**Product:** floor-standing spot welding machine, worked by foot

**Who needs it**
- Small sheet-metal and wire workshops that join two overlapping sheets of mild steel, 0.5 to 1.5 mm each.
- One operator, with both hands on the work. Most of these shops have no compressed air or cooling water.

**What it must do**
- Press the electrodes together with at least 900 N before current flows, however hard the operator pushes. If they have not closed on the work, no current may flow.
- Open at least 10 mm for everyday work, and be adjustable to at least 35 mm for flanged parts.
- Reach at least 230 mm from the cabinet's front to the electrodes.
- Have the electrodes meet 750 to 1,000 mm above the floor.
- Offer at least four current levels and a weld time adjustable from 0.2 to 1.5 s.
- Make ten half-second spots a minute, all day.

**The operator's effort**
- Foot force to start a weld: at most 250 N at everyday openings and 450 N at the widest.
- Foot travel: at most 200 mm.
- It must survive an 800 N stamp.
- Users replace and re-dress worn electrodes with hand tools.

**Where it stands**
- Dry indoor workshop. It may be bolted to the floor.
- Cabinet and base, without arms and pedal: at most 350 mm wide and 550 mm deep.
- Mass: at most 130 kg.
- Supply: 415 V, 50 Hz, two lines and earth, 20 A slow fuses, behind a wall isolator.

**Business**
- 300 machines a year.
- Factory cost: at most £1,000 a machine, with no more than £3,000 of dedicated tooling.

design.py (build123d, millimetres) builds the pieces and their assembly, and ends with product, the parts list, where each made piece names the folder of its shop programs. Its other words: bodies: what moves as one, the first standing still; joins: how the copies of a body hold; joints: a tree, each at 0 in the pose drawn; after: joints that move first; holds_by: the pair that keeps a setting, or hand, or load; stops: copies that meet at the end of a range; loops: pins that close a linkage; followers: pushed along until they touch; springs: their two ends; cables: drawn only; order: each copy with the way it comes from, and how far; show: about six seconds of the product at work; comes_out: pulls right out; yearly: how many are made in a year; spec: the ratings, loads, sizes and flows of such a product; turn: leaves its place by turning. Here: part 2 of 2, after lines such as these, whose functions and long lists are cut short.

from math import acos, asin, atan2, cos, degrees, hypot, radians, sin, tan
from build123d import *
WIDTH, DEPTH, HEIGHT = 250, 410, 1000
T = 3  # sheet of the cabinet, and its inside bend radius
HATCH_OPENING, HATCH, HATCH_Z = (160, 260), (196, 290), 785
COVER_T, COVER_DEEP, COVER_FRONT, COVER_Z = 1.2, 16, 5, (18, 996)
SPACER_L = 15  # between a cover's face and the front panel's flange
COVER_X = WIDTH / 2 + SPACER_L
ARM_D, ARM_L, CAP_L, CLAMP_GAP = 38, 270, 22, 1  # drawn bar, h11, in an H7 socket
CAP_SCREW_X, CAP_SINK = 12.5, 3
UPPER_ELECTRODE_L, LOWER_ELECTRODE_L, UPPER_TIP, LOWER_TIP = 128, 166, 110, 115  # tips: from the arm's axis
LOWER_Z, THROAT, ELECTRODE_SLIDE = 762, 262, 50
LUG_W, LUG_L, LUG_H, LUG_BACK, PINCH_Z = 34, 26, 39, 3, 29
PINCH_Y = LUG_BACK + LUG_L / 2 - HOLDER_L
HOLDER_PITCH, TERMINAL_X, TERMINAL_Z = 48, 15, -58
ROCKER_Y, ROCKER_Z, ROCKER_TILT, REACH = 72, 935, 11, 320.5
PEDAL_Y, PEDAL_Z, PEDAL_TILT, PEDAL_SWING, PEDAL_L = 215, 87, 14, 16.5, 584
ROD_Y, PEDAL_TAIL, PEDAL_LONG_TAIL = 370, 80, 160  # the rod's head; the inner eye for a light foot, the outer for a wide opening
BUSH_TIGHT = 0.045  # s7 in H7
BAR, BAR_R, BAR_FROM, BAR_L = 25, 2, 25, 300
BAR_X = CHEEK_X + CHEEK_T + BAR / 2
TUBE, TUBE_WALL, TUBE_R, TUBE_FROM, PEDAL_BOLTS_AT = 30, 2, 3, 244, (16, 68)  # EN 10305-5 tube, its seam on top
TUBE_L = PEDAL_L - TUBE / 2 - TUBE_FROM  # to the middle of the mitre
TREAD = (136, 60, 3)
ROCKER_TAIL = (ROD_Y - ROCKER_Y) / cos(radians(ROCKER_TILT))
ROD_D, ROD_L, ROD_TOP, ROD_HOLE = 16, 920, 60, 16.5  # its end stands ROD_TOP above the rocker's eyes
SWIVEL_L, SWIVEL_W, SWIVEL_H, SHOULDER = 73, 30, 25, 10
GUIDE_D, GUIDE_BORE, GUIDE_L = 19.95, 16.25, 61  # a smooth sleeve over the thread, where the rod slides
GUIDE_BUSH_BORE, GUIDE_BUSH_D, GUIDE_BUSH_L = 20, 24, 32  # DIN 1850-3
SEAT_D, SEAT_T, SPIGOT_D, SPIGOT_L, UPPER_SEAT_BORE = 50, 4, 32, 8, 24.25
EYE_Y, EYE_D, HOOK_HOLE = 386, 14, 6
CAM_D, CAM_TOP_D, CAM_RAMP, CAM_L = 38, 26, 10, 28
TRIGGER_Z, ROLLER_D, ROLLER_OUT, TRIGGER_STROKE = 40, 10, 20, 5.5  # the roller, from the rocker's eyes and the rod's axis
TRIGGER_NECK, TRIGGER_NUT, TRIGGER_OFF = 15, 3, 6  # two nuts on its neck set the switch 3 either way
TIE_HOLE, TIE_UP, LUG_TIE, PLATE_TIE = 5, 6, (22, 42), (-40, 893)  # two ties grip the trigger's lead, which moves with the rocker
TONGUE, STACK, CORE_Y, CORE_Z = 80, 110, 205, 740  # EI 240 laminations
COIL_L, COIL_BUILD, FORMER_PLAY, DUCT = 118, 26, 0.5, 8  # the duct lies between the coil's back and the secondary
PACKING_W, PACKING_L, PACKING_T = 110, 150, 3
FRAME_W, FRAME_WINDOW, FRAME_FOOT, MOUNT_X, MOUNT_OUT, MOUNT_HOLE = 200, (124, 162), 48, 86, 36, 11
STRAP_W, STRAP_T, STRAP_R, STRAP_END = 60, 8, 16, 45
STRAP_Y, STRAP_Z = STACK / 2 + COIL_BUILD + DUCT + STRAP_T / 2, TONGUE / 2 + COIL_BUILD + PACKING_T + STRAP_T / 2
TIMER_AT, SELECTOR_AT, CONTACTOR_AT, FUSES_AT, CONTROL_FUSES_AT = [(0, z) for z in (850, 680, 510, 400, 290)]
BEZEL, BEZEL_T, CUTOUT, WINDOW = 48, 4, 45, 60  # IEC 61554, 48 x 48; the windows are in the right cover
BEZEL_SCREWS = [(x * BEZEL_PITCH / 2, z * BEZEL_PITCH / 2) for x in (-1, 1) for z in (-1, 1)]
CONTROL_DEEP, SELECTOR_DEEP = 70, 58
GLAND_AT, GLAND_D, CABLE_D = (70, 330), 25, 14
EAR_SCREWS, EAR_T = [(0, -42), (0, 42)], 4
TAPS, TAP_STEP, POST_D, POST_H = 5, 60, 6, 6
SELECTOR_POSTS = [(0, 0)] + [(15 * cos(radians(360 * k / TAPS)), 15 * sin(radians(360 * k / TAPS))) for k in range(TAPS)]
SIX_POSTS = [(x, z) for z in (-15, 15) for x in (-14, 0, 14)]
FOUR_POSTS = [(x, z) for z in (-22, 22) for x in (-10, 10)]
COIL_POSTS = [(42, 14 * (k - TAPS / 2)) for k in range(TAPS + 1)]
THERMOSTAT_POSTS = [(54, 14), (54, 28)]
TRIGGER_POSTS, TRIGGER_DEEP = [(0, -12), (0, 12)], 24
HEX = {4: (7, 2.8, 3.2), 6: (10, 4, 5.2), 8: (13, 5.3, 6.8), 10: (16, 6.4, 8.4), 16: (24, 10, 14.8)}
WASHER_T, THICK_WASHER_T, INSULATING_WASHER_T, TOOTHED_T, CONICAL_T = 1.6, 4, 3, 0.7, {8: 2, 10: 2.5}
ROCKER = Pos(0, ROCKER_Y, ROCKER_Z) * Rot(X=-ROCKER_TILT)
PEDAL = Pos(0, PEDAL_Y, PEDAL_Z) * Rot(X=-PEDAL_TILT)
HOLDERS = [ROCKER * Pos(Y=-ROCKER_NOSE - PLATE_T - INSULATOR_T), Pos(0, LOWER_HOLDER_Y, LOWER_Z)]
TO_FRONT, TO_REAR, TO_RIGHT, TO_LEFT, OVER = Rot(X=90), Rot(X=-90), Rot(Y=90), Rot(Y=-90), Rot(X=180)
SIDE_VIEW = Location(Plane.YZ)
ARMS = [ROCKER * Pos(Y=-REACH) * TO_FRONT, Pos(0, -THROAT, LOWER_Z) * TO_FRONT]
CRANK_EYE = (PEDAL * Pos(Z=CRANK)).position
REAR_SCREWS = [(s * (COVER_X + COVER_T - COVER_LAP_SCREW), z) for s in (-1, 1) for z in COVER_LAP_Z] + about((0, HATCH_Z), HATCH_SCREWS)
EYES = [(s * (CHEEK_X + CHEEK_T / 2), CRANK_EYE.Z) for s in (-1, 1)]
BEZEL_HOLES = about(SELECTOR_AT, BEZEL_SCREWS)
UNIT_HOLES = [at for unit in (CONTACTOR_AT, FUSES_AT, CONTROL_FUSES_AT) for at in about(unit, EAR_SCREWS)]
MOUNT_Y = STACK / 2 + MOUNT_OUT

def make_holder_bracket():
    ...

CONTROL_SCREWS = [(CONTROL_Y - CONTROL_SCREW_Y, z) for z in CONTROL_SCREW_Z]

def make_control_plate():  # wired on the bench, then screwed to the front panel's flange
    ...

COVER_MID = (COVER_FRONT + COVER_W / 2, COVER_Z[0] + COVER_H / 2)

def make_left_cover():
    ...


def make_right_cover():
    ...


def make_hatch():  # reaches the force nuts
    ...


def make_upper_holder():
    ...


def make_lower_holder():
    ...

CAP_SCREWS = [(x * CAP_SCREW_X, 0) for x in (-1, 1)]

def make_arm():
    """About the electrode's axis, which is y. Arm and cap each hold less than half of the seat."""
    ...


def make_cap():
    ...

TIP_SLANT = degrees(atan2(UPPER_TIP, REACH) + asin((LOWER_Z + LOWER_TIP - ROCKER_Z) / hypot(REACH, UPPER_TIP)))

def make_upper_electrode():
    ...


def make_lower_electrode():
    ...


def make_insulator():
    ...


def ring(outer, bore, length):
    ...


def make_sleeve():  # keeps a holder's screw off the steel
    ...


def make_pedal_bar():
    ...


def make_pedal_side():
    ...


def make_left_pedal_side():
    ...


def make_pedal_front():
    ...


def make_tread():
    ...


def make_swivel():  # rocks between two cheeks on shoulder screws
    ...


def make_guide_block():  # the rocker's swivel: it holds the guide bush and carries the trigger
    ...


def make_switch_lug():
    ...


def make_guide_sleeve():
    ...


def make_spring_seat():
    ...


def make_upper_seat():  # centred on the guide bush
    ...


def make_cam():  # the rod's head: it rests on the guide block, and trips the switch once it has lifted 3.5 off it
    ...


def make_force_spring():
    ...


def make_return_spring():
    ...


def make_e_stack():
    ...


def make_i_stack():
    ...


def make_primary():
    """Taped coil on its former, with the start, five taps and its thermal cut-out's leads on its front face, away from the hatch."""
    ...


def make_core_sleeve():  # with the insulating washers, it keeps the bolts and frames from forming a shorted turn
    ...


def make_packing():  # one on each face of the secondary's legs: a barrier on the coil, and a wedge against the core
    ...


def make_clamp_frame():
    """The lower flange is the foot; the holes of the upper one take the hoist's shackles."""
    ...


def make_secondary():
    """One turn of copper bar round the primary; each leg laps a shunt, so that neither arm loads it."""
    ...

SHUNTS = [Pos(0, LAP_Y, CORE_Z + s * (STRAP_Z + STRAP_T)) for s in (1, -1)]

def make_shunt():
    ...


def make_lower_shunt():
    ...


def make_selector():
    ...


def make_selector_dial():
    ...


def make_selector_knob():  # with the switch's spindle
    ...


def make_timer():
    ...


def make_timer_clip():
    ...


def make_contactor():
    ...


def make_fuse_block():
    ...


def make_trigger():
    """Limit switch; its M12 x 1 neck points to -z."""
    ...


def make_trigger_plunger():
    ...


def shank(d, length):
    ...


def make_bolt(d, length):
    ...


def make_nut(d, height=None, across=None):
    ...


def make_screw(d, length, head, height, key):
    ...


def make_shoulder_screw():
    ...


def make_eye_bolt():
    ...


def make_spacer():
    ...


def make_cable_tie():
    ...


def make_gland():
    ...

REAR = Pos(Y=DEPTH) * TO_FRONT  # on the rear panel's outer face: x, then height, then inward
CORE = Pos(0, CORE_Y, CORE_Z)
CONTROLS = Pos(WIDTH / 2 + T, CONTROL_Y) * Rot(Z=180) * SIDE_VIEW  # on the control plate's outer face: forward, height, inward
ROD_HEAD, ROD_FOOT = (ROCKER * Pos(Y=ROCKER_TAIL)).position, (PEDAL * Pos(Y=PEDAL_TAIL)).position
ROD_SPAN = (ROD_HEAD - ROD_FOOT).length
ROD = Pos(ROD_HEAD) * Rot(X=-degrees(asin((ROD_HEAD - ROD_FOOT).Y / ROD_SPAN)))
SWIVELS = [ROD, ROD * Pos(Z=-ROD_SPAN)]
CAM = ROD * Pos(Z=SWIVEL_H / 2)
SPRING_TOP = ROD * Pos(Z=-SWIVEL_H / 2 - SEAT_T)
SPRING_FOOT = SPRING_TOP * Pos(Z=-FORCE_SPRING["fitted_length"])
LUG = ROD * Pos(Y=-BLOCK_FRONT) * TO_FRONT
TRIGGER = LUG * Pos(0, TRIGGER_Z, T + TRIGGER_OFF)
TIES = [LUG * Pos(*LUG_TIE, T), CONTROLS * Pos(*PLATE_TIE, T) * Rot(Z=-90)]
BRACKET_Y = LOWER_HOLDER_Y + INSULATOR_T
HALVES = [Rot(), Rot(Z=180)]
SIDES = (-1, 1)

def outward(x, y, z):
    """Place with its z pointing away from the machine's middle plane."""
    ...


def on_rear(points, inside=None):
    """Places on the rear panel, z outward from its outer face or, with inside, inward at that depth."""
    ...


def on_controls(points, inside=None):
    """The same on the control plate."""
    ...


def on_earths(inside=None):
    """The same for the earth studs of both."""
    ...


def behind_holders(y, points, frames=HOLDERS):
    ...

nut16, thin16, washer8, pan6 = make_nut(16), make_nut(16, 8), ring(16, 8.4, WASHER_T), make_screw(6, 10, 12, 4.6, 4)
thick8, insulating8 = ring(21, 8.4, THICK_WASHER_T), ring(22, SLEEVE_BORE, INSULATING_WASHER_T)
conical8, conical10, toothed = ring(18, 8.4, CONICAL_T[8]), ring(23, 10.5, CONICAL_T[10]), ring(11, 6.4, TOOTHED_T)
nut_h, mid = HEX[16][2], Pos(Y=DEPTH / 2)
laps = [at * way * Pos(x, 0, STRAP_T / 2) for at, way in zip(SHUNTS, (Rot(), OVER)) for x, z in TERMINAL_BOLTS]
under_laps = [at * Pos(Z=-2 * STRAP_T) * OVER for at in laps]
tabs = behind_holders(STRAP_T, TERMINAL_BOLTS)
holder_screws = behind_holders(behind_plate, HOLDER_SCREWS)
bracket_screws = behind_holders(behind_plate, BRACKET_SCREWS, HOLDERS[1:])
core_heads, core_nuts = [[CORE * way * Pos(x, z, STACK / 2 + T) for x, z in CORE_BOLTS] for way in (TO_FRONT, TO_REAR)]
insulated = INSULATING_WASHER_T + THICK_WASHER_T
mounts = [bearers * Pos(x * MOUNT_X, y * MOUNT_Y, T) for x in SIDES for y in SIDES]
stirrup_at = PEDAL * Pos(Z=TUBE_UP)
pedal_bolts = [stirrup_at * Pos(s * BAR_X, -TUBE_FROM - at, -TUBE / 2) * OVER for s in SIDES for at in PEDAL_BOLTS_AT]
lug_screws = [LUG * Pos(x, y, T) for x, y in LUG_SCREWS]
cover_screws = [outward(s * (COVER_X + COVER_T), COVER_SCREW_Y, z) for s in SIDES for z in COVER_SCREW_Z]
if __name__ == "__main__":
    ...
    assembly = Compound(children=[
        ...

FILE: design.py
        *[PEDAL * Pos(s * BAR_X, -BAR_FROM) * make_pedal_bar() for s in SIDES],  # Pedal bar
        stirrup_at * Pos(-BAR_X, -TUBE_FROM) * make_left_pedal_side(),  # Left pedal side-1
        stirrup_at * Pos(BAR_X, -TUBE_FROM) * make_pedal_side(),  # Pedal side-1
        stirrup_at * Pos(Y=-TUBE_FROM - TUBE_L) * Rot(Z=-90) * make_pedal_front(),  # Pedal front-1

        stirrup_at * Pos(0, TUBE_R + TREAD[1] / 2 - PEDAL_L, TUBE / 2) * make_tread(),  # Tread-1
        *[at * thick8 for at in pedal_bolts],  # Pedal washer
        *[at * Pos(Z=THICK_WASHER_T) * make_bolt(8, 25) for at in pedal_bolts],  # Pedal bolt

        ROD * Pos(Z=ROD_TOP) * shank(ROD_D, ROD_L),  # Rod-1
        SWIVELS[0] * make_guide_block(),  # Guide block-1
        SWIVELS[1] * make_swivel(),  # Swivel-1
        *[at * outward(s * (SWIVEL_L / 2 + SHOULDER), 0, 0) * make_shoulder_screw() for at in SWIVELS for s in SIDES],  # Shoulder screw
        CAM * OVER * ring(GUIDE_BUSH_D + BUSH_TIGHT, GUIDE_BUSH_BORE, GUIDE_BUSH_L),  # Guide bush-1
        CAM * Pos(Z=-GUIDE_L) * make_guide_sleeve(),  # Guide sleeve-1
        CAM * make_cam(),  # Cam-1
        SPRING_TOP * OVER * Pos(Z=-SEAT_T) * make_upper_seat(),  # Upper seat-1
        SPRING_FOOT * Pos(Z=-SEAT_T) * make_spring_seat(),  # Spring seat-1
        SPRING_FOOT * make_force_spring(),  # Force spring-1
        CAM * Pos(Z=CAM_L) * nut16,  # Top nut-1
        SPRING_FOOT * Pos(Z=-SEAT_T - nut_h) * nut16,  # Force nut-1
        *[SWIVELS[1] * Pos(Z=z) * nut16 for z in (SWIVEL_H / 2, -SWIVEL_H / 2 - nut_h)],  # Rod nut
        CAM * Pos(Z=-GUIDE_L) * OVER * thin16,  # Lock nut-1
        SPRING_FOOT * Pos(Z=-SEAT_T - nut_h) * OVER * thin16,  # Lock nut-2
        LUG * make_switch_lug(),  # Switch lug-1
        *[at * toothed for at in lug_screws],  # Lug washer
        *[at * Pos(Z=TOOTHED_T) * pan6 for at in lug_screws],  # Lug screw
        *[Pos(x, CRANK_EYE.Y, z) * TO_REAR * make_return_spring() for x, z in EYES],  # Return spring
        *[at * make_eye_bolt() for at in on_rear(EYES, DEPTH - EYE_Y)],  # Eye bolt
        *[at * make_nut(6) for at in on_rear(EYES) + on_rear(EYES, T)],  # Eye nut

        HOLDERS[0] * make_upper_holder(),  # Upper holder-1
        HOLDERS[1] * make_lower_holder(),  # Lower holder-1
        *[at * make_insulator() for at in behind_holders(0, [(0, 0)])],  # Insulator
        Pos(0, BRACKET_Y, LOWER_Z) * TO_REAR * make_holder_bracket(),  # Holder bracket-1
        *[at * conical10 for at in bracket_screws],  # Bracket washer
        *[at * Pos(Z=CONICAL_T[10]) * make_screw(10, 25, 16, 10, 8) for at in bracket_screws],  # Bracket screw
        *[at * OVER * make_sleeve() for at in holder_screws],  # Sleeve
        *[at * insulating8 for at in holder_screws],  # Insulating washer
        *[at * Pos(Z=INSULATING_WASHER_T) * thick8 for at in holder_screws],  # Pressure washer
        *[at * Pos(Z=insulated) * conical8 for at in holder_screws],  # Holder washer
        *[at * Pos(Z=insulated + CONICAL_T[8]) * make_screw(8, 40, 13, 8, 6) for at in holder_screws],  # Holder screw
        *[h * outward(LUG_W / 2, PINCH_Y, z) * make_screw(8, 30, 13, 8, 6) for h, z in zip(HOLDERS, (PINCH_Z, -PINCH_Z))],  # Pinch screw
        *[at * make_arm() for at in ARMS],  # Arm
        *[at * make_cap() for at in ARMS],  # Cap
        *[at * Pos(x, y, CLAMP_GAP / 2 + CAP_L - CAP_SINK) * make_screw(6, 30, 10, 6, 5) for at in ARMS for x, y in CAP_SCREWS],  # Cap screw
        ARMS[0] * Pos(Y=-UPPER_TIP) * TO_FRONT * make_upper_electrode(),  # Upper electrode-1
        ARMS[1] * Pos(Y=LOWER_TIP) * TO_REAR * make_lower_electrode(),  # Lower electrode-1

        CORE * TO_REAR * make_e_stack(),  # E stack-1
        CORE * TO_REAR * make_i_stack(),  # I stack-1
        CORE * TO_FRONT * make_primary(),  # Primary-1
        CORE * make_secondary(),  # Secondary-1
        *[CORE * Pos(Z=s * (STRAP_Z + face * (STRAP_T + PACKING_T) / 2) - PACKING_T / 2) * make_packing() for face in SIDES for s in SIDES],  # Packing

        *[CORE * h * TO_FRONT * Pos(Z=STACK / 2) * make_clamp_frame() for h in HALVES],  # Clamp frame
        *[at * OVER * make_core_sleeve() for at in core_heads],  # Core sleeve
        *[at * insulating8 for at in core_heads + core_nuts],  # Core insulating washer
        *[at * Pos(Z=INSULATING_WASHER_T) * washer8 for at in core_heads],  # Core bolt washer
        *[at * Pos(Z=INSULATING_WASHER_T + WASHER_T) * make_bolt(8, 140) for at in core_heads],  # Core bolt
        *[at * Pos(Z=INSULATING_WASHER_T) * thick8 for at in core_nuts],  # Core pressure washer
        *[at * Pos(Z=insulated) * conical8 for at in core_nuts],  # Core washer
        *[at * Pos(Z=insulated + CONICAL_T[8]) * make_nut(8) for at in core_nuts],  # Core nut
        *[at * washer8 for at in mounts + [at * Pos(Z=-2 * T) * OVER for at in mounts]],  # Mount washer
        *[at * Pos(Z=WASHER_T) * make_bolt(8, 25) for at in mounts],  # Mount bolt
        *[at * Pos(Z=-2 * T - WASHER_T) * OVER * make_nut(8, 9.2) for at in mounts],  # Mount nut
        SHUNTS[0] * make_shunt(),  # Shunt-1
        SHUNTS[1] * make_lower_shunt(),  # Lower shunt-1
        *[at * thick8 for at in laps + under_laps],  # Lap pressure washer
        *[at * Pos(Z=THICK_WASHER_T) * make_bolt(8, 35) for at in laps],  # Lap bolt
        *[at * Pos(Z=THICK_WASHER_T) * conical8 for at in under_laps],  # Lap washer
        *[at * Pos(Z=THICK_WASHER_T + CONICAL_T[8]) * make_nut(8) for at in under_laps],  # Lap nut
        *[at * thick8 for at in tabs],  # Terminal washer
        *[at * Pos(Z=THICK_WASHER_T) * conical8 for at in tabs],  # Spring washer
        *[at * Pos(Z=THICK_WASHER_T + CONICAL_T[8]) * make_bolt(8, 25) for at in tabs],  # Terminal bolt

        CONTROLS * make_control_plate(),  # Control plate-1
        *[at * toothed for at in on_controls(CONTROL_SCREWS)],  # Control washer
        *[at * Pos(Z=TOOTHED_T) * make_screw(6, 12, 10.5, 3.3, 4) for at in on_controls(CONTROL_SCREWS)],  # Control screw
        CONTROLS * Pos(*SELECTOR_AT) * make_selector(),  # Selector-1
        CONTROLS * Pos(*SELECTOR_AT) * make_selector_dial(),  # Selector dial-1
        CONTROLS * Pos(*SELECTOR_AT, -BEZEL_T - 1) * make_selector_knob(),  # Selector knob-1
        CONTROLS * Pos(*TIMER_AT) * make_timer(),  # Timer-1
        CONTROLS * Pos(*TIMER_AT, T) * make_timer_clip(),  # Timer clip-1
        CONTROLS * Pos(*CONTACTOR_AT, T) * make_contactor(),  # Contactor-1
        CONTROLS * Pos(*FUSES_AT, T) * make_fuse_block(),  # Fuse block-1
        CONTROLS * Pos(*CONTROL_FUSES_AT, T) * make_fuse_block(),  # Control fuse block-1
        *[at * Pos(Z=BEZEL_T) * make_screw(4, 14, 8, 3.1, 2.5) for at in on_controls(BEZEL_HOLES)],  # Bezel screw
        *[at * make_screw(4, 14, 8, 3.1, 2.5) for at in on_controls(UNIT_HOLES)],  # Unit screw
        *[at * make_nut(4, 5) for at in on_controls(UNIT_HOLES, T + EAR_T)],  # Unit nut
        TRIGGER * make_trigger(),  # Trigger-1
        ROD * Pos(0, -ROLLER_OUT, TRIGGER_Z) * TO_FRONT * make_trigger_plunger(),  # Trigger plunger-1
        *[LUG * Pos(0, TRIGGER_Z, z) * make_nut(12, TRIGGER_NUT, 17) for z in (-TRIGGER_NUT, T)],  # Trigger nut
        *[at * make_cable_tie() for at in TIES],  # Cable tie
        *[at * make_gland() for at in on_rear([GLAND_AT])],  # Gland
        REAR * Pos(*GLAND_AT, T) * make_nut(GLAND_D, 6, 32),  # Gland nut-1
        *[at * make_bolt(6, 20) for at in on_earths()],  # Earth stud
        *[at * toothed for at in on_earths(T)],  # Toothed washer
        *[at * make_nut(6) for k in (0, 1) for at in on_earths(T + TOOTHED_T + k * HEX[6][2])],  # Earth nut

        Pos(-COVER_X, *COVER_MID) * Rot(Z=180) * SIDE_VIEW * make_left_cover(),  # Left cover-1
        Pos(COVER_X, *COVER_MID) * SIDE_VIEW * make_right_cover(),  # Right cover-1
        *[at * make_hatch() for at in on_rear([(0, HATCH_Z)])],  # Hatch
        *[at * Pos(Z=-COVER_T - SPACER_L) * make_spacer() for at in cover_screws],  # Spacer
        *[at * ring(12, 6.4, WASHER_T) for at in cover_screws],  # Cover washer
        *[at * Pos(Z=WASHER_T) * pan6 for at in cover_screws],  # Cover screw
        *[at * Pos(Z=COVER_T) * toothed for at in on_rear(REAR_SCREWS)],  # Earthing washer
        *[at * Pos(Z=COVER_T + TOOTHED_T) * pan6 for at in on_rear(REAR_SCREWS)],  # Rear screw
    ])


# ---------------------------------------------------------------- product


def n(piece, *numbers):
    return [f"{piece}-{k}" for k in numbers or (1,)]


def upto(piece, count):
    return n(piece, *range(1, count + 1))


def put(copies, way, travel=60):
    return {"put": copies, "from": list(way), "travel": travel}


def lead(copies, *moves):
    """A step inside the cabinet: its moves from the place outward, which end through the open left side."""
    return {"put": copies, "path": [*moves, (-WIDTH, 0, 0)]}


def weld(copies, others):
    return [[a, b, "weld"] for a in copies for b in others]


def made(material, finish, *names):
    return {name: {"folder": name.lower().replace(" ", "_"), "material": material, "finish": finish} for name in names}


def bought(name, *pieces, **more):
    return {piece: {"bought": name, **more} for piece in pieces}


def thread(d, pitch, start, end, male=True, at=(0, 0)):
    return {"male": male, "d": d, "pitch": pitch, "from": [*at, start], "to": [*at, end]}


def terminals(frame, points, z):
    """Each terminal of a unit as (place, the way that a wire leaves it)."""
    return [((frame * Pos(x, y, z + POST_H)).position, frame.z_axis.direction) for x, y in points]


def wire(start, end, d=4, colour="red", via=(), on="frame", carried=0):
    """It starts on the body on, which also carries so many of the points on its way."""
    points = [start, *via, (end[0], -end[1])]
    return {"d": d, "finish": f"{colour} plastic",
            "through": [[on if k <= carried else "frame", list(at), list(way)] for k, (at, way) in enumerate(points)]}


LEFT, RIGHT, FRONT, BACK, ABOVE, BELOW = (-1, 0, 0), (1, 0, 0), (0, -1, 0), (0, 1, 0), (0, 0, 1), (0, 0, -1)
ALONG_ROCKER, ALONG_PEDAL = ROCKER.y_axis.direction, PEDAL.y_axis.direction
ALONG_ROD, OFF_CAM = ROD.z_axis.direction, TRIGGER.z_axis.direction
BLUE, S235 = "#0650d8 paint", "mild steel S235"

# Once the tips have met, the rest of the pedal's stroke squeezes the spring.
CLOSED = ROCKER_TILT - TIP_SLANT
TIP_GAP = (ROCKER * Pos(0, -REACH, -UPPER_TIP)).position.Z - LOWER_Z - LOWER_TIP
LIFTED_FOOT = (PEDAL * Rot(X=PEDAL_SWING) * Pos(Y=PEDAL_TAIL)).position
SQUEEZE = ROD_SPAN - ((ROCKER * Rot(X=CLOSED) * Pos(Y=ROCKER_TAIL)).position - LIFTED_FOOT).length
# With the lower electrode slid out of its way, the rocker follows the pedal right down to its stop.
TO_FOOT = LIFTED_FOOT - ROCKER.position
ROCKER_SWING = ROCKER_TILT + degrees(
    atan2(TO_FOOT.Z, TO_FOOT.Y) + acos((ROCKER_TAIL**2 + TO_FOOT.length**2 - ROD_SPAN**2) / (2 * ROCKER_TAIL * TO_FOOT.length)))

selector = terminals(CONTROLS * Pos(*SELECTOR_AT), SELECTOR_POSTS, SELECTOR_DEEP)
timer = terminals(CONTROLS * Pos(*TIMER_AT), SIX_POSTS, CONTROL_DEEP)
contactor = terminals(CONTROLS * Pos(*CONTACTOR_AT), SIX_POSTS, CONTROL_DEEP)
fuses = terminals(CONTROLS * Pos(*FUSES_AT), FOUR_POSTS, CONTROL_DEEP)
control_fuses = terminals(CONTROLS * Pos(*CONTROL_FUSES_AT), FOUR_POSTS, CONTROL_DEEP)
primary = terminals(CORE * TO_FRONT, COIL_POSTS, STACK / 2 + COIL_BUILD)
thermostat = terminals(CORE * TO_FRONT, THERMOSTAT_POSTS, STACK / 2 + COIL_BUILD)
trigger = terminals(TRIGGER, TRIGGER_POSTS, TRIGGER_DEEP)
cores = ((REAR * Pos(*GLAND_AT, 20)).position, Vector(FRONT))
earths = [(at.position, at.z_axis.direction) for at in on_earths(20)]  # one wire to a stud
bond = ((HOLDERS[1] * Pos(-TERMINAL_X, STRAP_T + THICK_WASHER_T + HEX[8][1], TERMINAL_Z)).position, Vector(LEFT))  # earths the secondary
core_bond = (Vector(MOUNT_X, CORE_Y + MOUNT_Y, CORE_Z - 1.5 * TONGUE + T + HEX[8][1]), Vector(-1, 1, 0).normalized())
LOOM_X, LOOM_Y = 48, 66  # the wires run up and down between the shunts and the terminals
rising, falling = [[((LOOM_X, LOOM_Y, z), way) for z in zs] for way, zs in ((ABOVE, (560, 800)), (BELOW, (800, 560)))]

tied = [((at * Pos(Z=TIE_UP)).position, at.y_axis.direction) for at in TIES]
trigger_way = [((LUG * Pos(20, 22, 42)).position, -OFF_CAM), tied[0], ((60, 250, 970), FRONT), ((100, 160, 895), (0.5, -0.85, 0)), tied[1],
               ((70, 70, 885), LEFT)]

rocker_weldment = n("Rocker plate") + upto("Rocker cheek", 2) + n("Hub")
pedal_weldment = upto("Pedal cheek", 2) + n("Hub", 2) + upto("Pedal bar", 2)
pedal_sides = n("Left pedal side") + n("Pedal side")
stirrup = pedal_sides + n("Pedal front") + n("Tread")
panels = n("Front panel") + n("Rear panel")
HOLDER_FIXINGS = ("Sleeve", "Insulating washer", "Pressure washer", "Holder washer", "Holder screw")

product = {
    "name": "Pedal spot welder",
    "yearly": 300,
    "pieces": {
        **made(S235, BLUE, "Base side", "Base end", "Front panel", "Rear panel", "Top", "Top rail", "Middle rail", "Bottom rail",
               "Top lug", "Bearer", "Cleat", "Stop bar", "Holder bracket", "Rocker plate", "Rocker cheek", "Pedal cheek", "Hub", "Pedal bar",
               "Control plate"),
        **made(S235, "dark grey paint", "Pedal side", "Left pedal side", "Pedal front", "Tread"),
        **made("steel DC01", BLUE, "Left cover", "Right cover", "Hatch"),
        **made(S235, "zinc steel", "Swivel", "Guide block", "Switch lug", "Clamp frame"),
        **made("free-cutting steel 11SMnPb30", "zinc steel", "Spring seat", "Upper seat", "Cam"),
        **made("free-cutting steel 11SMnPb30", "steel", "Guide sleeve"),
        **made("steel C45", "steel", "Pivot pin"),
        **made("spring steel", "blackened steel", "Force spring", "Return spring"),
        **made("brass CC754S", "brass", "Upper holder", "Lower holder"),
        **made("brass C360", "brass", "Arm", "Cap"),
        **made("copper", "copper", "Upper electrode", "Lower electrode", "Secondary"),
        **made("phenolic laminate", "brown plastic", "Insulator", "Sleeve", "Core sleeve", "Packing"),
        **bought("EI 240 silicon-steel laminations, E, stacked 110", "E stack", material="steel", finish="dark grey paint"),
        **bought("EI 240 silicon-steel laminations, I, stacked 110", "I stack", material="steel", finish="dark grey paint"),
        **bought("primary winding 415 V 6 kVA, 236 turns of 4 mm2, five taps, class F, with 130 C thermal cut-out", "Primary",
                 material="copper", finish="beige plastic", grams=6000),
        **bought("flexible laminated shunt, 80 copper foils 60 x 0.1 with press-welded ends", "Shunt", "Lower shunt", material="copper", finish="copper"),
        **bought("rotary cam switch 25 A 415 V, off and five steps", "Selector", finish="black plastic", grams=100,
                 threads=[thread(4, 0.7, T, T + 10, male=False, at=at) for at in BEZEL_SCREWS]),
        **bought("rotary cam switch 25 A 415 V, off and five steps", "Selector knob", finish="black plastic", grams=10),
        **bought("48 x 48 dial plate for a cam switch", "Selector dial", finish="grey plastic", grams=10),
        **bought("weld timer 415 V, 0.1 to 2 s, with volt-free 415 V contact and self-powered, isolated 24 V start input, 48 x 48", "Timer",
                 finish="black plastic", grams=200),
        **bought("panel mounting clip for a 48 x 48 timer", "Timer clip", finish="black plastic", grams=10),
        **bought("two-pole contactor 50 A, coil 415 V, IP20", "Contactor", finish="grey plastic", grams=400),
        **bought("two-pole fuse terminal block with 20 A slow fuses, IP20", "Fuse block", finish="grey plastic", grams=200),
        **bought("two-pole fuse terminal block with 2 A fuses, IP20", "Control fuse block", finish="grey plastic", grams=200),
        **bought("roller plunger limit switch 24 V, 5.5 mm travel", "Trigger", finish="black plastic", grams=50, threads=[thread(12, 1, 0, -TRIGGER_NECK)]),
        **bought("roller plunger limit switch 24 V, 5.5 mm travel", "Trigger plunger", finish="steel", grams=10),
        **bought("ISO 2795 sintered bronze flanged bush 16 x 22 x 16", "Bush", material="sintered bronze", finish="bronze"),
        **bought("DIN 1850-3 oiled sintered bronze bush 20 x 24 x 32", "Guide bush", material="sintered bronze", finish="bronze"),
        **bought("ISO 7379 shoulder screw 10 x 10, M8, with DIN 267-28 locking patch", "Shoulder screw", material="steel", finish="blackened steel",
                 threads=[thread(8, 1.25, -SHOULDER, -SHOULDER - 13)]),
        **bought("DIN 444 eye bolt M6 x 30", "Eye bolt", material="steel", finish="zinc steel", threads=[thread(6, 1, -8, -30)]),
        **bought("hexagon spacer M6 x 15, male and female", "Spacer", material="steel", finish="zinc steel",
                 threads=[thread(6, 1, 0, -8), thread(6, 1, SPACER_L, SPACER_L - 10, male=False)]),
        **bought("panel nut M12 x 1", "Trigger nut", material="steel", finish="zinc steel", threads=[thread(12, 1, 0, TRIGGER_NUT, male=False)]),
        **bought("push-in nylon cable tie for a 5 mm hole", "Cable tie", finish="black plastic", grams=1),
        **bought("cable gland M25 x 1.5 for 11 to 17 mm", "Gland", finish="black plastic", grams=20, threads=[thread(GLAND_D, 1.5, 0, -10)]),
        **bought("gland locknut M25 x 1.5", "Gland nut", finish="black plastic", grams=4, threads=[thread(GLAND_D, 1.5, 0, 6, male=False)]),
        **bought("DIN 6798 toothed lock washer M6", "Toothed washer", "Earthing washer", "Top washer", "Control washer", "Lug washer",
                 material="steel", finish="zinc steel"),
        **bought("glass-epoxy (G-10) insulating washer 8.5 x 22 x 3", "Insulating washer", "Core insulating washer", finish="green plastic", grams=2),
        **bought("DIN 7349 thick washer M8", "Pressure washer", "Core pressure washer", "Lap pressure washer", "Terminal washer", "Pedal washer",
                 material="steel", finish="zinc steel"),
        # Conical washers keep the pressure on copper, laminate and laminations; they are drawn pressed flat
        **bought("DIN 6796 conical spring washer M8", "Holder washer", "Lap washer", "Spring washer", "Core washer",
                 material="steel", finish="blackened steel"),
        **bought("DIN 6796 conical spring washer M10", "Bracket washer", material="steel", finish="blackened steel"),
        **bought("ISO4762 M6x30", "Cap screw", finish="blackened steel"),
        **bought("ISO4762 M8x30", "Pinch screw"),
        **bought("ISO4762 M8x40", "Holder screw"),
        **bought("ISO4762 M10x25", "Bracket screw"),
        **bought("ISO7045 M6x10", "Cover screw", "Rear screw", "Lug screw"),
        **bought("ISO7045 M4x14", "Bezel screw", "Unit screw"),
        **bought("ISO7380 M6x12", "Top screw", "Control screw"),
        **bought("ISO4017 M6x20", "Earth stud"),
        **bought("ISO4017 M8x25", "Pedal bolt", "Mount bolt", "Terminal bolt"),
        **bought("ISO4017 M8x35", "Lap bolt"),
        **bought("ISO4017 M8x140", "Core bolt"),
        **bought("ISO4017 M10x40", "Stop screw"),
        **bought("ISO4032 M6", "Eye nut", "Earth nut"),
        **bought("ISO4032 M8", "Core nut", "Lap nut"),
        **bought("ISO4032 M10", "Stop nut"),
        **bought("ISO4032 M16", "Top nut", "Force nut", "Rod nut"),
        **bought("ISO4035 M16", "Lock nut"),
        **bought("ISO10511 M4", "Unit nut"),
        **bought("ISO7040 M8", "Mount nut"),
        **bought("CLINCH M6", "Front clinch nut", "Control clinch nut", "Rear clinch nut"),
        **bought("ISO7089 M6", "Cover washer"),
        **bought("ISO7089 M8", "Mount washer", "Core bolt washer"),
        **bought("DIN6799 12", "Clip"),
        **bought(f"ROD M16x{ROD_L}", "Rod"),
    },
    "bodies": {
        "frame": [],
        "rocker": rocker_weldment + n("Bush", 1, 2) + n("Upper holder") + n("Insulator") + [c for piece in HOLDER_FIXINGS for c in upto(piece, 4)]
        + n("Pinch screw") + n("Arm") + n("Cap") + upto("Cap screw", 2) + n("Upper electrode")
        + upto("Terminal washer", 2) + upto("Spring washer", 2) + upto("Terminal bolt", 2),
        "pedal": pedal_weldment + stirrup + n("Bush", 3, 4) + upto("Pedal washer", 4) + upto("Pedal bolt", 4),
        "rod": n("Rod") + n("Swivel") + n("Shoulder screw", 3, 4) + n("Spring seat") + n("Top nut") + n("Force nut")
        + upto("Rod nut", 2) + upto("Lock nut", 2) + n("Cam") + n("Guide sleeve"),
        "swivel": n("Guide block") + n("Guide bush") + n("Shoulder screw", 1, 2) + n("Upper seat")
        + n("Switch lug") + upto("Lug washer", 2) + upto("Lug screw", 2) + n("Trigger") + upto("Trigger nut", 2) + n("Cable tie"),
        "electrode": n("Lower electrode"),
        "plunger": n("Trigger plunger"),
        "knob": n("Selector knob"),
    },
    "joins": [  # MIG welds: fillets, and butt seams at the mitres and flush edges.
        *weld(upto("Base end", 2) + panels, upto("Base side", 2)),
        *weld(n("Front panel"), n("Base end") + n("Stop bar")), *weld(n("Rear panel"), n("Base end", 2)),
        *weld(panels, upto("Top rail", 2) + upto("Middle rail", 2) + upto("Bottom rail", 2) + upto("Bearer", 2)),
        *weld(n("Top rail"), n("Top lug", 1, 2)), *weld(n("Top rail", 2), n("Top lug", 3, 4)),
        *weld(n("Stop bar", 2), n("Base end")), *weld(n("Cleat"), n("Middle rail")), *weld(n("Cleat", 2), n("Middle rail", 2)),
        *weld(upto("Rocker cheek", 2), n("Rocker plate") + n("Hub")), *weld(upto("Pedal cheek", 2), n("Hub", 2)),
        *[[f"Pedal bar-{k}", f"Pedal cheek-{k}", "weld"] for k in (1, 2)],
        *weld(n("Pedal front") + n("Tread"), pedal_sides), *weld(n("Pedal front"), n("Tread")),
        *[[copy, "Front panel-1", "press"] for copy in upto("Front clinch nut", 6) + upto("Control clinch nut", 4)],
        *[[copy, "Rear panel-1", "press"] for copy in upto("Rear clinch nut", 10)],
        *[[f"Bush-{k}", f"Hub-{(k + 1) // 2}", "press"] for k in (1, 2, 3, 4)], ["Guide bush-1", "Guide block-1", "press"],
        ["Upper holder-1", "Arm-1", "clamp"], ["Lower holder-1", "Arm-2", "clamp"], ["Cap-1", "Upper electrode-1", "clamp"],
        ["Timer clip-1", "Timer-1", "clamp"], ["Cable tie-1", "Switch lug-1", "snap"], ["Cable tie-2", "Control plate-1", "snap"],
        # The packings are wedged tight; then the transformer is dipped in varnish and baked, with its laps masked
        *[[f"Packing-{k}", other, "glue"] for k in (1, 2, 3, 4) for other in ("Secondary-1", "Primary-1" if k < 3 else "E stack-1")],
    ],

    "joints": [  # The arms, upper electrode, rod's nuts and stop screws can be set too; they stand clamped or locked
        {"name": "pedal", "type": "hinge", "on": "frame", "moves": "pedal", "at": PEDAL.position, "axis": RIGHT, "range": [0, PEDAL_SWING]},
        {"name": "rod", "type": "hinge", "on": "pedal", "moves": "rod", "at": ROD_FOOT, "axis": RIGHT},
        {"name": "rocker", "type": "hinge", "on": "frame", "moves": "rocker", "at": ROCKER.position, "axis": RIGHT, "range": [0, ROCKER_SWING],
         "after": {"electrode": ELECTRODE_SLIDE, "squeeze": 0}},
        {"name": "squeeze", "type": "slide", "on": "rod", "moves": "swivel", "at": ROD_HEAD, "axis": -ALONG_ROD, "range": [0, SQUEEZE],
         "after": {"rocker": CLOSED}},
        {"name": "electrode", "type": "slide", "on": "frame", "moves": "electrode", "at": ARMS[1].position, "axis": BELOW,
         "range": [-TIP_GAP, ELECTRODE_SLIDE], "comes_out": True, "holds_by": ["Cap-2", "Lower electrode-1"]},
        {"name": "trigger", "type": "slide", "on": "swivel", "moves": "plunger", "at": TRIGGER.position, "axis": OFF_CAM, "range": [0, TRIGGER_STROKE]},
        {"name": "selector", "type": "hinge", "on": "frame", "moves": "knob", "at": (CONTROLS * Pos(*SELECTOR_AT)).position, "axis": LEFT,
         "range": [0, TAPS * TAP_STEP], "holds_by": ["Selector-1", "Selector knob-1"]},
    ],
    "loops": [{"between": ["rocker", "swivel"], "at": ROD_HEAD, "axis": RIGHT}],
    "followers": [{"joint": "trigger", "between": ["Trigger plunger-1", "Cam-1"], "toward": -1}],
    "stops": [{"joint": "pedal", "at": 0, "between": ["Pedal bar-1", "Stop screw-1"]},
              {"joint": "pedal", "at": PEDAL_SWING, "between": ["Pedal bar-1", "Stop screw-3"]},
              {"joint": "squeeze", "at": 0, "between": ["Guide block-1", "Cam-1"]},
              {"joint": "rocker", "at": ROCKER_SWING, "between": ["Pedal bar-1", "Stop screw-3"]},
              {"joint": "electrode", "at": -TIP_GAP, "between": ["Upper electrode-1", "Lower electrode-1"]}],
    "springs": [{"copy": "Force spring-1", "from": ["rod", SPRING_FOOT.position], "to": ["swivel", SPRING_TOP.position]},
                *[{"copy": f"Return spring-{k}", "from": ["pedal", [x, CRANK_EYE.Y, z]], "to": ["frame", [x, EYE_Y, z]]}
                  for k, (x, z) in enumerate(EYES, 1)],
                {"copy": "Shunt-1", "from": ["frame", SHUNTS[0].position],
                 "to": ["rocker", (HOLDERS[0] * Pos(0, STRAP_T / 2, TERMINAL_Z)).position]}],
    "cables": [
        {"d": CABLE_D, "finish": "black rubber", "through": [  # mains cable H07RN-F 3G4: two lines and earth
            ["frame", [GLAND_AT[0], DEPTH + 260, CABLE_D / 2], FRONT], ["frame", [GLAND_AT[0], DEPTH + 40, GLAND_AT[1]], FRONT],
            ["frame", cores[0], FRONT]]},
        wire(cores, earths[0], colour="green"), wire(core_bond, earths[1], colour="green", via=[((45, 335, 600), BELOW)]),
        wire(bond, earths[3], colour="green", via=[((-50, 60, 600), BELOW), ((25, 230, 330), (0.4, 0.7, -0.6))]),
        wire(earths[4], earths[2], colour="green", via=[((85, 200, 240), BACK)]),  # earths the control plate
        *[wire(cores, fuses[k], via=[((30, 130, 360), FRONT)]) for k in (0, 1)],
        *[wire(fuses[2 + k], contactor[k]) for k in (0, 1)],
        wire(contactor[3], selector[0], via=rising[:1]), wire(contactor[4], primary[0], via=rising[:1]),
        *[wire(selector[k], primary[k]) for k in range(1, TAPS + 1)],
        *[wire(fuses[2 + k], control_fuses[2 + k]) for k in (0, 1)],
        *[wire(control_fuses[k], timer[3 + k], 2, "blue", rising) for k in (0, 1)],  # the timer's supply
        *[wire(trigger[k], timer[1 + k], 2, "blue", trigger_way, "swivel", 2) for k in (0, 1)],
        wire(timer[3], timer[5], 2, "blue"),  # one line feeds the timer's contact, which closes 5 to 0
        wire(timer[0], thermostat[0], 2, "blue"), wire(thermostat[1], contactor[5], 2, "blue", falling[1:]),
        wire(contactor[2], timer[4], 2, "blue", rising),  # the contactor's coil, in series with the thermal cut-out, returns to the other line
    ],
    "order": [
        put(upto("Base side", 2), ABOVE), put(upto("Base end", 2), ABOVE), put(n("Stop bar", 2), BACK),
        {"group": "front", "steps": [put(n("Front panel"), ABOVE), put(upto("Front clinch nut", 3), RIGHT),
                                     put(n("Front clinch nut", 4, 5, 6) + upto("Control clinch nut", 4), LEFT)]},
        {"group": "rear", "steps": [put(n("Rear panel"), ABOVE), put(upto("Rear clinch nut", 10), FRONT)]},
        put(["@front"], ABOVE), put(["@rear"], ABOVE), put(n("Stop bar"), BACK),
        *[{"group": f"rail {k}", "steps": [put(n("Middle rail", k), way), put(n("Cleat", k), ABOVE, 90)]} for k, way in ((1, LEFT), (2, RIGHT))],
        *[{"put": [f"{piece}{k}"], "path": [(x, 0, 0), (0, 0, HEIGHT)]}  # the jig holds the cleats by their tapped holes
          for piece in ("Bottom rail-", "Bearer-", "@rail ") for k, x in ((1, 30), (2, -30))],
        put(upto("Top rail", 2), ABOVE, 100), put(upto("Top lug", 4), ABOVE),
        {"group": "lever", "steps": [
            put(n("Hub", 2), ABOVE), put(n("Pedal cheek"), LEFT), put(n("Pedal cheek", 2), RIGHT), put(upto("Pedal bar", 2), -ALONG_PEDAL, 100),
            put(n("Bush", 3), LEFT), put(n("Bush", 4), RIGHT)]},
        put(n("Stop nut", 3, 4), ABOVE), put(n("Stop screw", 3, 4), ABOVE),
        {**lead(["@lever"], (0, 106, 126)), "turn": {"at": [0, 20, 135], "axis": RIGHT, "angle": 64}},
        put(n("Pivot pin", 2), LEFT, 260), put(n("Clip", 3, 4), FRONT, 25),
        lead(upto("Stop nut", 2), (0, 40, 0)), lead(upto("Stop screw", 2), (0, 0, 60), (0, 40, 0)),
        lead(n("Eye nut", 3, 4), (0, -40, 0)), lead(upto("Eye bolt", 2), (0, -40, 0)), put(upto("Eye nut", 2), BACK),
        {"group": "lower holder", "steps": [
            put(n("Lower holder"), FRONT), put(n("Insulator", 2), BACK), put(n("Holder bracket"), BACK),
            *[put(n(piece, 5, 6, 7, 8), BACK) for piece in HOLDER_FIXINGS]]},
        {"put": ["@lower holder"], "path": [(0, 110, 0), (0, 0, 350)]},
        *[put(upto(piece, 4), BACK) for piece in ("Bracket washer", "Bracket screw")],
        {"group": "transformer", "steps": [
            put(n("Primary"), ABOVE), put(n("Secondary"), RIGHT, 120), put(n("E stack"), RIGHT, 180), put(n("I stack"), LEFT),
            put(n("Clamp frame"), FRONT, 120), put(n("Clamp frame", 2), BACK), put(upto("Core sleeve", 4), FRONT, 130),
            put(upto("Core insulating washer", 4), FRONT), put(upto("Core bolt washer", 4), FRONT), put(upto("Core bolt", 4), FRONT, 150),
            put(n("Core insulating washer", 5, 6, 7, 8), BACK),
            *[put(upto(piece, 4), BACK) for piece in ("Core pressure washer", "Core washer", "Core nut")],
            put(upto("Packing", 4), FRONT, 220)]},
        put(["@transformer"], ABOVE, 400),  # lowered by a hoist onto the bearers
        *[lead(upto(piece, 4), (0, 0, 28)) for piece in ("Mount washer", "Mount bolt")],
        put(n("Mount washer", 5, 6, 7, 8), BELOW), put(upto("Mount nut", 4), BELOW),
        {"group": "rocker", "steps": [
            put(n("Hub"), ABOVE), put(n("Rocker cheek"), LEFT), put(n("Rocker cheek", 2), RIGHT), put(n("Rocker plate"), -ALONG_ROCKER),
            put(n("Bush"), LEFT), put(n("Bush", 2), RIGHT), put(n("Insulator"), -ALONG_ROCKER), put(n("Upper holder"), -ALONG_ROCKER),
            put(upto("Sleeve", 4), ALONG_ROCKER),
            *[put(n(piece, k, k + 2), ROCKER.z_axis.direction * way) for piece in HOLDER_FIXINGS[1:-1] for k, way in ((1, -1), (2, 1))],
            put(upto("Holder screw", 4), ALONG_ROCKER)]},
        {"put": ["@rocker"], "turn": {"at": [0, 0, 945], "axis": RIGHT, "angle": 28}, "path": [(0, 100, 25), (0, 0, 200)]},
        put(n("Pivot pin"), LEFT, 260), put(n("Clip", 1, 2), FRONT, 25),
        lead(n("Shunt"), (0, 20, 0)), lead(n("Lower shunt"), (0, 15, -15)),
        *[step for piece in ("Terminal washer", "Spring washer", "Terminal bolt")
          for step in (put(n(piece, 1, 2), ALONG_ROCKER, 30), put(n(piece, 3, 4), BACK, 30))],
        lead(n("Lap pressure washer", 1, 2), (0, 0, 5)), lead(n("Lap pressure washer", 3, 4), (0, 0, -5)),
        lead(n("Lap bolt", 1, 2), (0, 0, 40)), lead(n("Lap bolt", 3, 4), (0, 0, -120)),
        *[lead(n(piece, k + first, k + first + 1), (0, 0, z))
          for piece, first in (("Lap pressure washer", 4), ("Lap washer", 0), ("Lap nut", 0)) for k, z in ((1, -100), (3, 20))],
        {"group": "guide", "steps": [put(n("Guide block"), ABOVE), put(n("Guide bush"), ALONG_ROD)]},
        {"group": "switch", "steps": [put(n("Trigger") + n("Trigger plunger"), FRONT), put(n("Trigger nut", 2), -OFF_CAM)]},
        {"group": "trigger", "steps": [put(n("Switch lug"), FRONT), put(["@switch"], OFF_CAM), put(n("Trigger nut"), -OFF_CAM),
                                       put(n("Cable tie"), OFF_CAM)]},
        {"group": "rod", "steps": [
            put(n("Rod"), ABOVE), put(n("Top nut"), ALONG_ROD),
            *[put([copy], -ALONG_ROD, ROD_L) for copy in ("Cam-1", "Guide sleeve-1", "@guide", "Upper seat-1", "Lock nut-1", "Force spring-1",
                                                          "Spring seat-1", "Force nut-1", "Lock nut-2", "Rod nut-1", "Swivel-1", "Rod nut-2")],
            *[put(copies, OFF_CAM) for copies in (["@trigger"], upto("Lug washer", 2), upto("Lug screw", 2))]]},
        {"put": ["@rod"], "path": [(0, -8, 0), ALONG_ROD * HEIGHT]},
        put(n("Shoulder screw"), LEFT), put(n("Shoulder screw", 2), RIGHT),
        put(n("Shoulder screw", 3), LEFT, 30), put(n("Shoulder screw", 4), RIGHT, 30),
        put(upto("Return spring", 2), ABOVE),
        {"group": "controls", "steps": [
            put(n("Control plate"), RIGHT), put(n("Selector") + n("Contactor") + n("Fuse block") + n("Control fuse block"), LEFT),
            put(n("Selector dial") + n("Timer"), RIGHT, 90), put(n("Timer clip"), LEFT, 90), put(upto("Bezel screw", 4) + upto("Unit screw", 6), RIGHT),
            put(upto("Unit nut", 6) + n("Cable tie", 2), LEFT), put(n("Selector knob") + n("Earth stud", 5), RIGHT),
            put(n("Toothed washer", 5), LEFT), put(n("Earth nut", 5), LEFT), put(n("Earth nut", 10), LEFT)]},
        put(["@controls"], RIGHT, 100), put(upto("Control washer", 4), RIGHT), put(upto("Control screw", 4), RIGHT),
        put(n("Gland") + upto("Earth stud", 4), BACK),
        *[put(copies, FRONT, 30) for copies in (n("Gland nut") + upto("Toothed washer", 4), upto("Earth nut", 4), n("Earth nut", 6, 7, 8, 9))],
        *[put(copies, ABOVE) for copies in (n("Top"), upto("Top washer", 4), upto("Top screw", 4))],
        {"group": "stirrup", "steps": [put(n("Pedal front"), ABOVE), put(pedal_sides, ALONG_PEDAL), put(n("Tread"), ABOVE)]},
        put(["@stirrup"], -ALONG_PEDAL, 120),
        *[put(upto(piece, 4), -PEDAL.z_axis.direction, 30) for piece in ("Pedal washer", "Pedal bolt")],
        *[step for k, way, tip in ((1, -ALONG_ROCKER, "Upper electrode"), (2, FRONT, "Lower electrode")) for step in (
            put(n("Arm", k), way, 90), put(n("Pinch screw", k), RIGHT), put(n(tip), way), put(n("Cap", k), way),
            put(n("Cap screw", 2 * k - 1, 2 * k), way))],
        put(n("Spacer", 1, 2, 3), LEFT), put(n("Spacer", 4, 5, 6), RIGHT), put(n("Hatch"), BACK), put(n("Left cover"), LEFT), put(n("Right cover"), RIGHT),
        *[step for piece in ("Cover washer", "Cover screw") for step in (put(n(piece, 1, 2, 3), LEFT), put(n(piece, 4, 5, 6), RIGHT))],
        put(upto("Earthing washer", 10), BACK), put(upto("Rear screw", 10), BACK),  # their teeth bite through the coat
    ],
    "show": [{"move": {"selector": 3 * TAP_STEP}, "seconds": 0.8},
             *[{"move": {"rocker": angle, "squeeze": squeeze}, "seconds": seconds}
               for angle, squeeze, seconds in 2 * [(CLOSED, 0, 0.5), (CLOSED, SQUEEZE, 1), (CLOSED, 0, 0.8), (0, 0, 0.4)]]],
    "spec": {"volts": 415, "watts": 6000, "size": [None, None, HEIGHT],
             "work": [{"drive": "pedal", "by": "foot", "out": "rocker", "travel": CLOSED, "newtons": 1000 * (ROCKER_Y + THROAT)}],
             "loads": [{"on": "Lower electrode-1", "newtons": 1500, "way": BELOW}, {"joint": "pedal", "newtons": 800}]},
}
